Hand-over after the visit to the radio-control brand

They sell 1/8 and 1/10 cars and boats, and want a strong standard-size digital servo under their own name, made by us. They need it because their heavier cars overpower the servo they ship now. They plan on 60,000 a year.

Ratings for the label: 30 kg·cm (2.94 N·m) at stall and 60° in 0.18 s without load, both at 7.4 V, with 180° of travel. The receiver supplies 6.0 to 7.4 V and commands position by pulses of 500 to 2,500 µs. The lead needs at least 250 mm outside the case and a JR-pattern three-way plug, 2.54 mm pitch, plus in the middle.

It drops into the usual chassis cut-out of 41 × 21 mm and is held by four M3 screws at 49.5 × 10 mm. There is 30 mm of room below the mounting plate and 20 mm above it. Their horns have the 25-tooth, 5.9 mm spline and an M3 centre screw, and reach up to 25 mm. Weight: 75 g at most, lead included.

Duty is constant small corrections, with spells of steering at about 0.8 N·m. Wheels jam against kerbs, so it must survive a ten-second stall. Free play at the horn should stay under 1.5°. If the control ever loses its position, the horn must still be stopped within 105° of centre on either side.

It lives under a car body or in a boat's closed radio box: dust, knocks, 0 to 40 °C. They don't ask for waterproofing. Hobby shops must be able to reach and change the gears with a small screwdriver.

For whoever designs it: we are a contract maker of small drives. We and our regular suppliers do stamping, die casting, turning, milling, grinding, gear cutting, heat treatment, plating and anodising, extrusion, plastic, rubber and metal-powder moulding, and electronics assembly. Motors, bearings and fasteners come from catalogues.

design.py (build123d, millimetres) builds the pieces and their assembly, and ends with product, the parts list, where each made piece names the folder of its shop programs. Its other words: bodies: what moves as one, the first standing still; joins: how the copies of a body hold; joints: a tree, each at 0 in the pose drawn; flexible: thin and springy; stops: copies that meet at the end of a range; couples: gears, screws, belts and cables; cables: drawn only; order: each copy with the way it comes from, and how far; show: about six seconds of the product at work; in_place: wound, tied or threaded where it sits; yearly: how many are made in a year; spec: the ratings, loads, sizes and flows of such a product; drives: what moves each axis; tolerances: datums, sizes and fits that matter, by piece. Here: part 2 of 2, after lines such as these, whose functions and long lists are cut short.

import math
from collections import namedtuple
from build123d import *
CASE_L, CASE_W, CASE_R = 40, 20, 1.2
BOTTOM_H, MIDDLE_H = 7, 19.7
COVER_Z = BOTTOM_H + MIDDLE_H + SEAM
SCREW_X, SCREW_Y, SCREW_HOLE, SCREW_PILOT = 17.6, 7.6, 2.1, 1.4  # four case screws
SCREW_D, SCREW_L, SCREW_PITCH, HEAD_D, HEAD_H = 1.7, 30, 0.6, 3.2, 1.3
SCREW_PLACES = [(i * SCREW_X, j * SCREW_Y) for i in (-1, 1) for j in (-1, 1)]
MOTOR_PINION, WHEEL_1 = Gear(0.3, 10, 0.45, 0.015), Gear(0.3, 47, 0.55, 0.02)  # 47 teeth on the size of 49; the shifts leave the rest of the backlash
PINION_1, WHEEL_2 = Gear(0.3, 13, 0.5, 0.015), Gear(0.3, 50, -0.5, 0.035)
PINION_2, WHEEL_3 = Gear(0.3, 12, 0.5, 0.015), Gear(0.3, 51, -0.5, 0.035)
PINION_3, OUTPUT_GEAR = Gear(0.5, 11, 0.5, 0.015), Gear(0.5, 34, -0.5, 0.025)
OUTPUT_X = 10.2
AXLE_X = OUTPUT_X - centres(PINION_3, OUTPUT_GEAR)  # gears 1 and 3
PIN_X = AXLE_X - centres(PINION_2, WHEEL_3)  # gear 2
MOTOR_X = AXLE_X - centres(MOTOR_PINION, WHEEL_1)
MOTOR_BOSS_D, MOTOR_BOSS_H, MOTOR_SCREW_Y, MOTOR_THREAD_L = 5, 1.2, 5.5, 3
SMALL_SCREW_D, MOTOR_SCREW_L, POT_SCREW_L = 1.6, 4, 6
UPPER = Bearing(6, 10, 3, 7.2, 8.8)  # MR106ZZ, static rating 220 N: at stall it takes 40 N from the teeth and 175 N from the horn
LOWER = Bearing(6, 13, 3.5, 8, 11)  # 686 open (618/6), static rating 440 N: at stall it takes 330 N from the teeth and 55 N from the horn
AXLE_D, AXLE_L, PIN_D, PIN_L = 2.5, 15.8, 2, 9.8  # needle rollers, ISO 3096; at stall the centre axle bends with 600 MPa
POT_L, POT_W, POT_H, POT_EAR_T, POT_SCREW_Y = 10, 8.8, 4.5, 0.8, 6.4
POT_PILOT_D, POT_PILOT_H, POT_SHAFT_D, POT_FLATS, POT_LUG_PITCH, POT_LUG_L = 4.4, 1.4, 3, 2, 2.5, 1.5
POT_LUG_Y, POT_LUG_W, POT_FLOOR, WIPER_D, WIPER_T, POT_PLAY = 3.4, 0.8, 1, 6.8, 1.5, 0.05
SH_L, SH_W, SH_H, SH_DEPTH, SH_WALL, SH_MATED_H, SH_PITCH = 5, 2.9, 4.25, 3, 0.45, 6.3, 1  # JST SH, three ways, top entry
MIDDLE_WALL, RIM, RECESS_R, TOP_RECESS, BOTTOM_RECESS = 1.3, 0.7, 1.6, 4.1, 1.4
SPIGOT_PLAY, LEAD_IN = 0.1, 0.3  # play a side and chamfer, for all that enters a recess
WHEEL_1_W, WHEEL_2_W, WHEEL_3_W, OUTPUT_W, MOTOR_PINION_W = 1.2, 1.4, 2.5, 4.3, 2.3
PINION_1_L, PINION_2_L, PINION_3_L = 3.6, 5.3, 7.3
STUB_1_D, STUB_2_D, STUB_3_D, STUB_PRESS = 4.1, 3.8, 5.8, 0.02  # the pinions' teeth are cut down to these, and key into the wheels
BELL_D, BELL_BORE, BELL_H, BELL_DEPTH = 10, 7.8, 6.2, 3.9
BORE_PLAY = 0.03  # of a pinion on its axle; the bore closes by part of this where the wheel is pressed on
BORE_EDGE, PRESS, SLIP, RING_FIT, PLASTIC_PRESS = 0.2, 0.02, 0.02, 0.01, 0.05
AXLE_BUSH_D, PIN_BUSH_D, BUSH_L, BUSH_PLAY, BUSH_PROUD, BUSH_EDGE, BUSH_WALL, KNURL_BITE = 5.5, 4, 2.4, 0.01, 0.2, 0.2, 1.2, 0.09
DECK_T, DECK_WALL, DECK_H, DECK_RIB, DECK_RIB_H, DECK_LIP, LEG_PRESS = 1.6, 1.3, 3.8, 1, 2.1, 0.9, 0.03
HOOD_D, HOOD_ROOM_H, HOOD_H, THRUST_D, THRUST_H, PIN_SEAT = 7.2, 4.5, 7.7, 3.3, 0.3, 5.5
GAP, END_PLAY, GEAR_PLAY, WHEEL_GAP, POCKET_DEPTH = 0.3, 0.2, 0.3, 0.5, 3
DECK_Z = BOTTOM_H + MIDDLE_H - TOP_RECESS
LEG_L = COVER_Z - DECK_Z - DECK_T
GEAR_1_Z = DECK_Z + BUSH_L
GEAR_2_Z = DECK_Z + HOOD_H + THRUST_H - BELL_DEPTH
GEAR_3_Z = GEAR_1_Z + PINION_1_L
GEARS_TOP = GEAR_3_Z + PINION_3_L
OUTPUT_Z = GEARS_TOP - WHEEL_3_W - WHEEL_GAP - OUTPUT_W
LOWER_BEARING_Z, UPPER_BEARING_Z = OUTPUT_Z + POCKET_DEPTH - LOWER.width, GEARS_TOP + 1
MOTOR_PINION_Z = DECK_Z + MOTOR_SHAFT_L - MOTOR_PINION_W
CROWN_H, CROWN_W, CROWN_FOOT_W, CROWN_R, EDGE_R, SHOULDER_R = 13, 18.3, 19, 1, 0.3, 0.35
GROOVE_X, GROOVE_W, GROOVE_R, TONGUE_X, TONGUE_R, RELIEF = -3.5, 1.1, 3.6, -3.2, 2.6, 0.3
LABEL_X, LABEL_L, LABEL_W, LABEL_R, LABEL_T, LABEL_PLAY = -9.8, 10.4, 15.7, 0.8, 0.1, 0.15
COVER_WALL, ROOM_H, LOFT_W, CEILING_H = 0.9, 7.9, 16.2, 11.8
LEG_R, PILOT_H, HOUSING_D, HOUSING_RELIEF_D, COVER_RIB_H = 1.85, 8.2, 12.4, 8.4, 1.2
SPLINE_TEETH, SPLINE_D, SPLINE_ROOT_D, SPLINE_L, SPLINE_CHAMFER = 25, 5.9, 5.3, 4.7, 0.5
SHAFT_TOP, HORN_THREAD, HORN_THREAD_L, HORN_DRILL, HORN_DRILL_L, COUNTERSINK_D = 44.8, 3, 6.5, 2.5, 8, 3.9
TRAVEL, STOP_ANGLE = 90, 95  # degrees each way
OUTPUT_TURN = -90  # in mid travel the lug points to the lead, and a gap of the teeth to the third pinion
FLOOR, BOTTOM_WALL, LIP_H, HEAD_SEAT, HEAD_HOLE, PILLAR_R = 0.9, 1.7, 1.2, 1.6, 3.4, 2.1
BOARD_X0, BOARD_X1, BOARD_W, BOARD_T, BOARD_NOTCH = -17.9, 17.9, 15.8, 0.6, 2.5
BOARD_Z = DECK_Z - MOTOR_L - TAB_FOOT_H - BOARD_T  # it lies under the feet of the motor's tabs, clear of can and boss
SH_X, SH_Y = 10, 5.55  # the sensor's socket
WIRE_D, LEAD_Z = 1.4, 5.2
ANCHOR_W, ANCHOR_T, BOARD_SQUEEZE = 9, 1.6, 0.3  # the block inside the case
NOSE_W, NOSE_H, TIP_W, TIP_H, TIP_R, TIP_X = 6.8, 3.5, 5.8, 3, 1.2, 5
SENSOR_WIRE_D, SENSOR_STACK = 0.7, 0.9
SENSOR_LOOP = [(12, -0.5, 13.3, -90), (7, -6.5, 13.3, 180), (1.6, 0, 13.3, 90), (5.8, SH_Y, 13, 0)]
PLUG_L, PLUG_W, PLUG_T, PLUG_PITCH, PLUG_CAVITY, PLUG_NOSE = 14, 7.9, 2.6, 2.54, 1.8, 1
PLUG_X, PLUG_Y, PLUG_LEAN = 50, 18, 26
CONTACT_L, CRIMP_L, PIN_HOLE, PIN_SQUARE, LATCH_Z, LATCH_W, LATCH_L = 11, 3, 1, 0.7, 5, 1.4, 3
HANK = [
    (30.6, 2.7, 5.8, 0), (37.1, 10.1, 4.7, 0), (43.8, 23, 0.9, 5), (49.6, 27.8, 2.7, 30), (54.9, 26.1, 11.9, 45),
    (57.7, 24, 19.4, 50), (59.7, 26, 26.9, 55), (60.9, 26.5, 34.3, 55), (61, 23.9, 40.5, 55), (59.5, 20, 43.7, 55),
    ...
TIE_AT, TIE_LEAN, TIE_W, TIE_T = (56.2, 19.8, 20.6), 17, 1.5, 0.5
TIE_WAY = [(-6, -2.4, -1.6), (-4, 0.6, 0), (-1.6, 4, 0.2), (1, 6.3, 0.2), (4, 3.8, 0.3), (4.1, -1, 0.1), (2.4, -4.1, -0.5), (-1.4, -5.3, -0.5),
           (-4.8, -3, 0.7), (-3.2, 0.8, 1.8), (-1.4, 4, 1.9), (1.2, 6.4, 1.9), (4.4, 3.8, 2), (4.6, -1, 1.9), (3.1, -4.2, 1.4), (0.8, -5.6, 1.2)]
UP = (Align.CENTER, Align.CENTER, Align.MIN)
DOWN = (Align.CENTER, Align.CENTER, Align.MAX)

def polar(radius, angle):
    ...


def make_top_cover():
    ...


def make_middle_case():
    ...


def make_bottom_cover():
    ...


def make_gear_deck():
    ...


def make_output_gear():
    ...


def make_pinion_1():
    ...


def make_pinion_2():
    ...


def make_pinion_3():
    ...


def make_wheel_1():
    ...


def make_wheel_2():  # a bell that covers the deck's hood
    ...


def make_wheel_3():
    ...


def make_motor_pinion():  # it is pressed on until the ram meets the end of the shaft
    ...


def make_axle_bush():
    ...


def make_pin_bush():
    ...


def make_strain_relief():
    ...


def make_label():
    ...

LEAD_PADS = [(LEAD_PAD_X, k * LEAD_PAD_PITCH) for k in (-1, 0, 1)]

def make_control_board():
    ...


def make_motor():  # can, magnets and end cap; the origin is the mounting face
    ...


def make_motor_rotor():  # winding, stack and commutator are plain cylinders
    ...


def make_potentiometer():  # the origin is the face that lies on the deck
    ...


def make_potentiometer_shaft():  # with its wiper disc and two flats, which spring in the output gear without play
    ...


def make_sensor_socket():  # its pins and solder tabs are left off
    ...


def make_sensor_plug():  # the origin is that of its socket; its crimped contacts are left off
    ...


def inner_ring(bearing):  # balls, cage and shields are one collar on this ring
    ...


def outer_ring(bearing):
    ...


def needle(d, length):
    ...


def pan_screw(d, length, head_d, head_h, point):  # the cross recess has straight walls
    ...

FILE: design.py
def make_plug_housing():  # the origin is the middle of the mating face
    with BuildPart() as housing:
        Box(PLUG_T, PLUG_W, PLUG_L, align=UP)
        chamfer(housing.edges().filter_by(Axis.Z).group_by(Axis.X)[0], 0.4)
        with GridLocations(0, PLUG_PITCH, 1, 3):
            Box(PIN_HOLE, PIN_HOLE, PLUG_NOSE, align=UP, mode=Mode.SUBTRACT)
            with Locations((0, 0, PLUG_NOSE)):
                Box(PLUG_CAVITY, PLUG_CAVITY, PLUG_L, align=UP, mode=Mode.SUBTRACT)
            with Locations((PLUG_T / 2, 0, LATCH_Z)):  # latch windows
                Box(PLUG_T / 2, LATCH_W, LATCH_L, mode=Mode.SUBTRACT)
    return housing.part


def make_plug_contact():  # a stamped socket, crimped on its wire and latched in the housing
    with BuildPart() as contact:
        Box(PLUG_CAVITY, PLUG_CAVITY, CONTACT_L, align=UP)
        Box(PIN_SQUARE, PIN_SQUARE, CONTACT_L / 2, align=UP, mode=Mode.SUBTRACT)
        with Locations((0, 0, CONTACT_L)):
            Cylinder(WIRE_D / 2, CRIMP_L, align=DOWN, mode=Mode.SUBTRACT)
    return contact.part


def make_twist_tie():  # a flat wire tie, wound about one and three quarter times round the hank; its origin is the middle of the hank
    with BuildPart() as tie:
        with BuildLine():
            way = Spline(*TIE_WAY)
        with BuildSketch(Plane(way @ 0, x_dir=(way % 0).cross(Vector(0, 0, 1)), z_dir=way % 0)):
            Rectangle(TIE_T, TIE_W)
        sweep(path=way, binormal=Pos(0, 0, TIE_W) * way)
    return tie.part


def lead_wire(k):
    """The way of wire k (-1, 0 or 1) of the flat lead, from its pad through strain relief and hank into the plug."""
    end = PLUG * Location((0, k * PLUG_PITCH, PLUG_NOSE + CONTACT_L - CRIMP_L + 1))
    mouth = PLUG * Location((0, k * PLUG_PITCH, PLUG_L))
    way = [(Vector(*LEAD_PADS[k + 1], BOARD_Z + BOARD_T), Vector(1, 0, 1))]
    way += [(Vector(CASE_L / 2 + x, k * WIRE_D, LEAD_Z), Vector(1, 0, 0)) for x in (-BOTTOM_WALL - ANCHOR_T, TIP_X)]
    spine = [Vector(CASE_L / 2 + TIP_X, 0, LEAD_Z), *(Vector(row[:3]) for row in HANK), mouth.position]
    for before, here, after, row in zip(spine, spine[1:], spine[2:], HANK):
        along = ((here - before).normalized() + (after - here).normalized()).normalized()
        across = Vector(0, 1, 0).rotate(Axis.Z, row[3])
        way.append((here + (across - along * across.dot(along)).normalized() * k * WIRE_D, along))
    way += [(place.position, -PLUG.z_axis.direction) for place in (mouth, end)]
    return [["case", list(point), list(direction.normalized())] for point, direction in way]


def sensor_wire(k):  # long enough to be plugged in while the board lies outside the case
    lug = [OUTPUT_X + k * POT_LUG_PITCH, POT_LUG_Y, DECK_Z - POT_H - POT_LUG_L]
    plug = [SH_X + k * SH_PITCH, SH_Y, BOARD_Z + BOARD_T + SH_MATED_H]
    loop = [["case", [x, y, z + k * SENSOR_STACK], [*polar(1, math.radians(heading)), 0]] for x, y, z, heading in SENSOR_LOOP]
    return [["case", lug, [0, 0, -1]], *loop, ["case", plug, [0, 0, -1]]]


PLUG = Location((PLUG_X, PLUG_Y, PLUG_T / 2 * math.sin(math.radians(PLUG_LEAN))), (0, PLUG_LEAN, 0))

if __name__ == "__main__":
    axle_bush = make_axle_bush()
    case_screw = pan_screw(SCREW_D, SCREW_L, HEAD_D, HEAD_H, 0.3)
    motor_screw, pot_screw = pan_screw(SMALL_SCREW_D, MOTOR_SCREW_L, 3.2, HEAD_H, 0.2), pan_screw(SMALL_SCREW_D, POT_SCREW_L, 3, HEAD_H, 0.5)
    contact = make_plug_contact()
    assembly = Compound(children=[
        Location((0, 0, BOTTOM_H)) * make_middle_case(),  # Middle case-1
        Location((0, 0, COVER_Z)) * make_top_cover(),  # Top cover-1
        Location((0, 0, 0)) * make_bottom_cover(),  # Bottom cover-1
        Location((0, 0, DECK_Z)) * make_gear_deck(),  # Gear deck-1
        Location((LABEL_X, 0, COVER_Z + CROWN_H - RELIEF)) * make_label(),  # Label-1
        Location((CASE_L / 2, 0, LEAD_Z)) * make_strain_relief(),  # Strain relief-1
        Location((0, 0, BOARD_Z)) * make_control_board(),  # Control board-1
        Location((MOTOR_X, 0, DECK_Z)) * make_motor(),  # Motor-1
        Location((MOTOR_X, 0, DECK_Z)) * make_motor_rotor(),  # Motor rotor-1
        Location((MOTOR_X, 0, MOTOR_PINION_Z)) * make_motor_pinion(),  # Motor pinion-1
        Location((AXLE_X, 0, GEAR_1_Z)) * make_wheel_1(),  # First wheel-1
        Location((AXLE_X, 0, GEAR_1_Z)) * make_pinion_1(),  # First pinion-1
        Location((PIN_X, 0, GEAR_2_Z)) * make_wheel_2(),  # Second wheel-1
        Location((PIN_X, 0, GEAR_2_Z + BELL_DEPTH)) * make_pinion_2(),  # Second pinion-1
        Location((AXLE_X, 0, GEARS_TOP - WHEEL_3_W)) * make_wheel_3(),  # Third wheel-1
        Location((AXLE_X, 0, GEAR_3_Z)) * make_pinion_3(),  # Third pinion-1
        Location((OUTPUT_X, 0, OUTPUT_Z), OUTPUT_TURN) * make_output_gear(),  # Output gear-1
        Location((AXLE_X, 0, DECK_Z)) * needle(AXLE_D, AXLE_L),  # Centre axle-1
        Location((PIN_X, 0, DECK_Z + PIN_SEAT)) * needle(PIN_D, PIN_L),  # Second gear pin-1
        *[Location((AXLE_X, 0, z)) * axle_bush for z in (DECK_Z, GEARS_TOP + GEAR_PLAY)],  # Axle bush
        Location((PIN_X, 0, GEARS_TOP + GEAR_PLAY)) * make_pin_bush(),  # Pin bush-1
        Location((OUTPUT_X, 0, UPPER_BEARING_Z)) * inner_ring(UPPER),  # Bearing inner ring-1
        Location((OUTPUT_X, 0, UPPER_BEARING_Z)) * outer_ring(UPPER),  # Bearing outer ring-1
        Location((OUTPUT_X, 0, LOWER_BEARING_Z)) * inner_ring(LOWER),  # Lower bearing inner ring-1
        Location((OUTPUT_X, 0, LOWER_BEARING_Z)) * outer_ring(LOWER),  # Lower bearing outer ring-1
        Location((SH_X, SH_Y, BOARD_Z + BOARD_T)) * make_sensor_socket(),  # Sensor socket-1
        Location((SH_X, SH_Y, BOARD_Z + BOARD_T)) * make_sensor_plug(),  # Sensor plug-1
        Location((OUTPUT_X, 0, DECK_Z)) * make_potentiometer(),  # Potentiometer-1
        Location((OUTPUT_X, 0, DECK_Z), OUTPUT_TURN) * make_potentiometer_shaft(),  # Potentiometer shaft-1
        *[Location((OUTPUT_X, side * POT_SCREW_Y, DECK_Z - POT_H), (180, 0, 0)) * pot_screw for side in (-1, 1)],  # Potentiometer screw
        *[Location((MOTOR_X, side * MOTOR_SCREW_Y, DECK_Z + DECK_T)) * motor_screw for side in (-1, 1)],  # Motor screw, thread lock
        *[Location((x, y, HEAD_SEAT), (180, 0, 0)) * case_screw for x, y in SCREW_PLACES],  # Case screw
        PLUG * make_plug_housing(),  # Plug housing-1
        *[PLUG * Location((0, k * PLUG_PITCH, PLUG_NOSE)) * contact for k in (-1, 0, 1)],  # Plug contact
        Location(TIE_AT, (0, TIE_LEAN, 0)) * make_twist_tie(),  # Twist tie-1
    ])


def made(folder, material, finish):
    return {"folder": folder, "material": material, "finish": finish}


def hinge(name, x, z, **more):
    return {"name": name, "type": "hinge", "on": "case", "moves": name, "at": [x, 0, z], "axis": [0, 0, 1], **more}


def mesh(follows, drive, pinion_gear, wheel_gear, between):
    return {"follows": follows, "drive": drive, "ratio": -wheel_gear.teeth / pinion_gear.teeth, "between": between}


def true_running(d, z, axle_d=None):
    """The seat between a wheel and its pinion runs true with the teeth, and is tight at both ends of its bands; a pinion's bore is plug-gauged after hardening."""
    bore = [{"at": [0, 0, z], "d": axle_d + BORE_PLAY, "size": [-0.005, 0.015]}] if axle_d else []
    return {"general": "ISO 2768-fH", "features": [{"at": [0, 0, z], "d": d, "size": "js6" if axle_d else "H7", "position": 0.02}, *bore]}


def on_centres(band, face, leg_z, axle_seat, *seats):
    """The seats of the other gear axes are placed from that of the centre axle; the level of the legs' feet keeps the seam open."""
    leg = {"at": [SCREW_X - LEG_R + 0.5, SCREW_Y, leg_z], "place": band / 2}
    return {"datums": [face, axle_seat], "features": [*({"at": seat, "position": band} for seat in seats), leg]}


def put(*copies, way=1, travel=20):
    return {"put": list(copies), "from": [0, 0, way], "travel": travel}


NYLON, STAINLESS, ALUMINIUM, BRASS, RUBBER = "PA6-GF30", "stainless steel 420", "aluminium 6063-T6", "brass C360", "rubber NBR"
BLACK = "#2e2e30 plastic"
MOTOR = "brushed DC motor 17 x 19, 7.4 V, 13800 rpm, 18.5 mN m and 3.85 A at stall, 1.5 mm shaft with a knurled end"
POTENTIOMETER = "servo potentiometer 5 kohm linear, 220 degrees, no end stop, flatted and slit 3 mm shaft"
BEARING, LOWER_BEARING = "ball bearing MR106ZZ 6 x 10 x 3", "ball bearing 686 open 6 x 13 x 3.5"
JR_PLUG = "JR servo plug, 3 ways at 2.54, 3.5 A"
STALL_TORQUE, HORN_L = 2.94, 25

product = {
    "name": "Digital RC servo, standard size, 30 kg cm",
    "yearly": 60000,
    "pieces": {
        "Top cover": made("top_cover", NYLON, BLACK),
        "Middle case": made("middle_case", ALUMINIUM, "#ffbf2e anodised aluminium"),
        "Bottom cover": made("bottom_cover", NYLON, BLACK),
        "Gear deck": made("gear_deck", NYLON, BLACK),
        "Label": made("label", "PET", "#4a4a4c plastic"),
        "Strain relief": made("strain_relief", RUBBER, "black rubber"),
        "Control board": made("control_board", "FR4", "red plastic"),
        "Motor pinion": made("motor_pinion", BRASS, "brass"),
        "First wheel": made("first_wheel", STAINLESS, "stainless steel"),
        "First pinion": made("first_pinion", STAINLESS, "stainless steel"),
        "Second wheel": made("second_wheel", STAINLESS, "stainless steel"),
        "Second pinion": made("second_pinion", STAINLESS, "stainless steel"),
        "Third wheel": made("third_wheel", STAINLESS, "stainless steel"),
        "Third pinion": made("third_pinion", STAINLESS, "stainless steel"),
        "Output gear": made("output_gear", STAINLESS, "stainless steel"),
        "Axle bush": made("axle_bush", BRASS, "brass"),
        "Pin bush": made("pin_bush", BRASS, "brass"),
        "Motor": {"bought": MOTOR, "material": "steel", "finish": "zinc steel", "grams": 13, "threads": [
            {"male": False, "d": SMALL_SCREW_D, "pitch": 0.35, "from": [0, side * MOTOR_SCREW_Y, 0], "to": [0, side * MOTOR_SCREW_Y, -MOTOR_THREAD_L]} for side in (-1, 1)]},
        "Motor rotor": {"bought": MOTOR, "material": "steel", "finish": "copper", "grams": 7},
        "Potentiometer": {"bought": POTENTIOMETER, "material": "PBT-GF30", "finish": "black plastic", "grams": 0.9},
        "Potentiometer shaft": {"bought": POTENTIOMETER, "material": "PBT-GF30", "finish": "grey plastic", "grams": 0.3},
        "Bearing inner ring": {"bought": BEARING, "material": "bearing steel 100Cr6", "finish": "steel", "grams": 0.35},
        "Bearing outer ring": {"bought": BEARING, "material": "bearing steel 100Cr6", "finish": "steel", "grams": 0.35},
        "Lower bearing inner ring": {"bought": LOWER_BEARING, "material": "bearing steel 100Cr6", "finish": "steel", "grams": 0.9},
        "Lower bearing outer ring": {"bought": LOWER_BEARING, "material": "bearing steel 100Cr6", "finish": "steel", "grams": 1},
        "Sensor socket": {"bought": "socket JST SH BM03B-SRSS-TB, 3 ways at 1.0, 1 A", "material": "PA6", "finish": "white plastic", "grams": 0.08},
        "Sensor plug": {"bought": "plug JST SH SHR-03V-S, 3 ways at 1.0, 1 A", "material": "PBT-GF30", "finish": "white plastic", "grams": 0.05},
        "Centre axle": {"bought": "needle roller ISO 3096 2.5 x 15.8", "material": "bearing steel 100Cr6", "finish": "steel"},
        "Second gear pin": {"bought": "needle roller ISO 3096 2 x 9.8", "material": "bearing steel 100Cr6", "finish": "steel"},
        "Motor screw, thread lock": {"bought": "ISO7045 M1.6x4"},
        "Potentiometer screw": {"bought": "TAPPING 1.6x6"},
        "Case screw": {"bought": "thread-forming screw for plastics 1.7 x 30, small pan head", "material": "steel", "finish": "blackened steel",
                       "threads": [{"male": True, "d": SCREW_D, "pitch": -SCREW_PITCH, "from": [0, 0, 10 - SCREW_L], "to": [0, 0, -SCREW_L]}]},
        "Twist tie": {"bought": "twist tie, plastic on wire", "material": "PVC", "finish": "white plastic", "flexible": True},
        "Plug housing": {"bought": JR_PLUG, "material": "PA6", "finish": BLACK, "grams": 0.25},
        "Plug contact": {"bought": JR_PLUG, "material": "phosphor bronze", "finish": "gold", "grams": 0.08},
    },
    "bodies": {
        "case": ["Middle case-1"],
        "output": ["Output gear-1", "Lower bearing outer ring-1", "Bearing inner ring-1", "Potentiometer shaft-1"],
        "gear 3": ["Third wheel-1", "Third pinion-1"],
        "gear 2": ["Second wheel-1", "Second pinion-1"],
        "gear 1": ["First wheel-1", "First pinion-1"],
        "rotor": ["Motor rotor-1", "Motor pinion-1"],
    },
    "joins": [  # the three wheels take their torque by the stub teeth, and the press only centres them; the motor pinion takes it by the knurl
        ["First wheel-1", "First pinion-1", "press"],
        ["Second wheel-1", "Second pinion-1", "press"],
        ["Third wheel-1", "Third pinion-1", "press"],
        ["Motor pinion-1", "Motor rotor-1", "press"],
        ["Axle bush-1", "Gear deck-1", "press"],
        ["Axle bush-2", "Top cover-1", "press"],
        ["Pin bush-1", "Top cover-1", "press"],
        ["Second gear pin-1", "Gear deck-1", "press"],
        ["Lower bearing outer ring-1", "Output gear-1", "press"],  # light fits: both rings, like the pin, are captive once the cover is on
        ["Bearing outer ring-1", "Top cover-1", "press"],
        ["Top cover-1", "Gear deck-1", "press"],
        ["Motor-1", "Middle case-1", "glue"],  # heat-conducting silicone fills the seat's 0.1 gap, and leads the motor's heat into the aluminium
        ["Control board-1", "Motor-1", "solder"],
        ["Sensor socket-1", "Control board-1", "solder"],
        ["Sensor plug-1", "Sensor socket-1", "press"],
        ["Label-1", "Top cover-1", "glue"],
    ],
    "joints": [
        hinge("output", OUTPUT_X, OUTPUT_Z, range=[-STOP_ANGLE, STOP_ANGLE]),  # the controller keeps within TRAVEL
        hinge("gear 3", AXLE_X, GEAR_3_Z),
        hinge("gear 2", PIN_X, GEAR_2_Z + BELL_DEPTH),
        hinge("gear 1", AXLE_X, GEAR_1_Z),
        hinge("rotor", MOTOR_X, DECK_Z),
    ],
    "stops": [{"joint": "output", "at": side * STOP_ANGLE, "between": ["Output gear-1", "Top cover-1"]} for side in (-1, 1)],
    "couples": [  # teeth and axles run in grease, which is not drawn
        mesh("gear 3", "output", PINION_3, OUTPUT_GEAR, ["Third pinion-1", "Output gear-1"]),
        mesh("gear 2", "gear 3", PINION_2, WHEEL_3, ["Second pinion-1", "Third wheel-1"]),
        mesh("gear 1", "gear 2", PINION_1, WHEEL_2, ["First pinion-1", "Second wheel-1"]),
        mesh("rotor", "gear 1", MOTOR_PINION, WHEEL_1, ["Motor pinion-1", "First wheel-1"]),
    ],
    # Stall: 7.4 V over 1.92 ohm of motor and 0.07 of lead, plug, bridge and shunt would be 3.7 A; the controller holds it to 3.4 A, which gives 16.4 mN m.
    # At a friction of 0.1, 16.4 mN m x 237 x 0.90 (four meshes) x 0.85 (three plain journals) = 2.97 N m; 13800 rpm / 237 = 349 degrees a second.
    "drives": [{"joint": "output", "by": ["Motor-1", "Motor rotor-1"], "rated": 0.92, "peak": STALL_TORQUE, "speed": 349, "brake": False}],
    # Supply: 6.0 to 7.4 V from the receiver, 1.2 A at rated torque and 3.4 A at stall, by the red and brown wires (22 AWG) to the H-bridge and its gate drivers.
    # Motor: its two tabs are soldered to the bridge. Command: pulses of 500 to 2500 us by the orange wire to the controller.
    # 3.3 V, 10 mA, from the board's regulator: controller, thermistor and potentiometer, whose three thin wires end in the sensor plug.
    # The controller holds the current through the shunt to 3.4 A, and to 1.2 A after 3 s of stall. It switches the bridge off
    # when the thermistor under the motor passes 80 C, or when the wiper reads open. Its program is not part of this design
    "cables": [  # the lead is one ribbon, glued into its strain relief; it is drawn as three wires side by side
        *[{"d": WIRE_D, "finish": colour, "through": lead_wire(k)}
          for k, colour in ((-1, "#8a4446 plastic"), (0, "#f0403c plastic"), (1, "#fb8a40 plastic"))],
        *[{"d": SENSOR_WIRE_D, "finish": colour, "through": sensor_wire(k)}
          for k, colour in ((-1, "black plastic"), (0, "white plastic"), (1, "red plastic"))],
    ],
    "order": [
        {"group": "motor", "steps": [{"put": ["Motor-1", "Motor rotor-1"]}, put("Motor pinion-1", travel=5)]},
        {"group": "gear 1", "steps": [{"put": ["First pinion-1"]}, put("First wheel-1", way=-1, travel=5)]},
        {"group": "gear 2", "steps": [{"put": ["Second pinion-1"]}, put("Second wheel-1", way=-1, travel=5)]},
        {"group": "gear 3", "steps": [{"put": ["Third pinion-1"]}, put("Third wheel-1", travel=5)]},
        {"group": "output", "steps": [{"put": ["Output gear-1"]}, put("Lower bearing inner ring-1", "Lower bearing outer ring-1", way=-1, travel=5)]},
        {"group": "cover", "steps": [{"put": ["Top cover-1"]}, put("Axle bush-2", "Pin bush-1", way=-1), put("Bearing inner ring-1", "Bearing outer ring-1", way=-1)]},
        # The strain relief comes on the lead, which is soldered to the board; the sensor plug comes on the potentiometer's wires
        {"group": "board", "steps": [{"put": ["Control board-1"]}, put("Sensor socket-1", "Strain relief-1", travel=8), put("Sensor plug-1", travel=5)]},
        {"put": ["Gear deck-1"]},
        put("Axle bush-1", "Second gear pin-1"),
        put("Potentiometer-1", "Potentiometer shaft-1", way=-1),
        put("Potentiometer screw-1", "Potentiometer screw-2", way=-1, travel=8),
        put("@motor", way=-1, travel=10),
        put("Motor screw, thread lock-1", "Motor screw, thread lock-2", travel=12),
        put("Middle case-1", way=-1, travel=30),
        put("@gear 1"),
        put("Centre axle-1"),
        put("@output"),  # its lug points to the lead, and the potentiometer is set to half its resistance
        put("@gear 2"),
        put("@gear 3"),
        put("@cover", travel=25),
        put("@board", way=-1, travel=12),  # the motor's tabs are then soldered from below
        put("Bottom cover-1", way=-1, travel=12),
        put(*[f"Case screw-{k}" for k in (1, 2, 3, 4)], way=-1, travel=35),
        put("Label-1", travel=8),
        {"put": ["Plug housing-1", "Plug contact-1", "Plug contact-2", "Plug contact-3"], "from": [1, 0, 0], "travel": 10},  # it comes on the lead
        {"put": ["Twist tie-1"], "in_place": "tied"},
    ],
    "show": [{"move": {"output": TRAVEL}, "seconds": 1.5}, {"move": {"output": -TRAVEL}, "seconds": 2.5}, {"move": {"output": 0}, "seconds": 1.5}],
    "tolerances": {
        "First pinion": true_running(STUB_1_D, WHEEL_1_W / 2, AXLE_D), "First wheel": true_running(STUB_1_D - STUB_PRESS, WHEEL_1_W / 2),
        "Second pinion": true_running(STUB_2_D, WHEEL_2_W, PIN_D), "Second wheel": true_running(STUB_2_D - STUB_PRESS, BELL_H - WHEEL_2_W),
        "Third pinion": true_running(STUB_3_D, PINION_3_L - WHEEL_3_W / 2, AXLE_D), "Third wheel": true_running(STUB_3_D - STUB_PRESS, WHEEL_3_W / 2),
        "Middle case": {"datums": [[0, (CASE_W - RIM + LEAD_IN) / 2, MIDDLE_H]], "features": [{"at": [0, CASE_W / 2 - 1, MIDDLE_H - TOP_RECESS], "place": 0.03}]},
        "Gear deck": on_centres(0.13, [MOTOR_X, MOTOR_BOSS_D, 0], DECK_T, [AXLE_X, 0, BUSH_L / 2],
                                [MOTOR_X, 0, DECK_T / 2], [PIN_X, 0, HOOD_H], [OUTPUT_X, (LOWER.bore - SLIP) / 2, LOWER_BEARING_Z - DECK_Z + LOWER.width / 2]),
        "Top cover": on_centres(0.14, [CASE_L / 2, 0, 0], -LEG_L, [AXLE_X, 0, CEILING_H - BUSH_L / 2],
                                [PIN_X, 0, CEILING_H - BUSH_L / 2], [OUTPUT_X, 0, UPPER_BEARING_Z - COVER_Z + UPPER.width / 2]),
    },
    "spec": {
        "grams": 62,
        "volts": 7.4,
        "watts": 9.5,  # at the rated torque, which it gives in short spells
        "use": "vehicle",
        "mates": [["Output gear-1", "M3"]],
        "loads": [{"joint": "output", "newton_metres": STALL_TORQUE},
                  {"on": "Output gear-1", "newtons": 1000 * STALL_TORQUE / HORN_L, "way": [0, 1, 0], "at": [OUTPUT_X, 0, SHAFT_TOP - SPLINE_L / 2]}],
    },
}
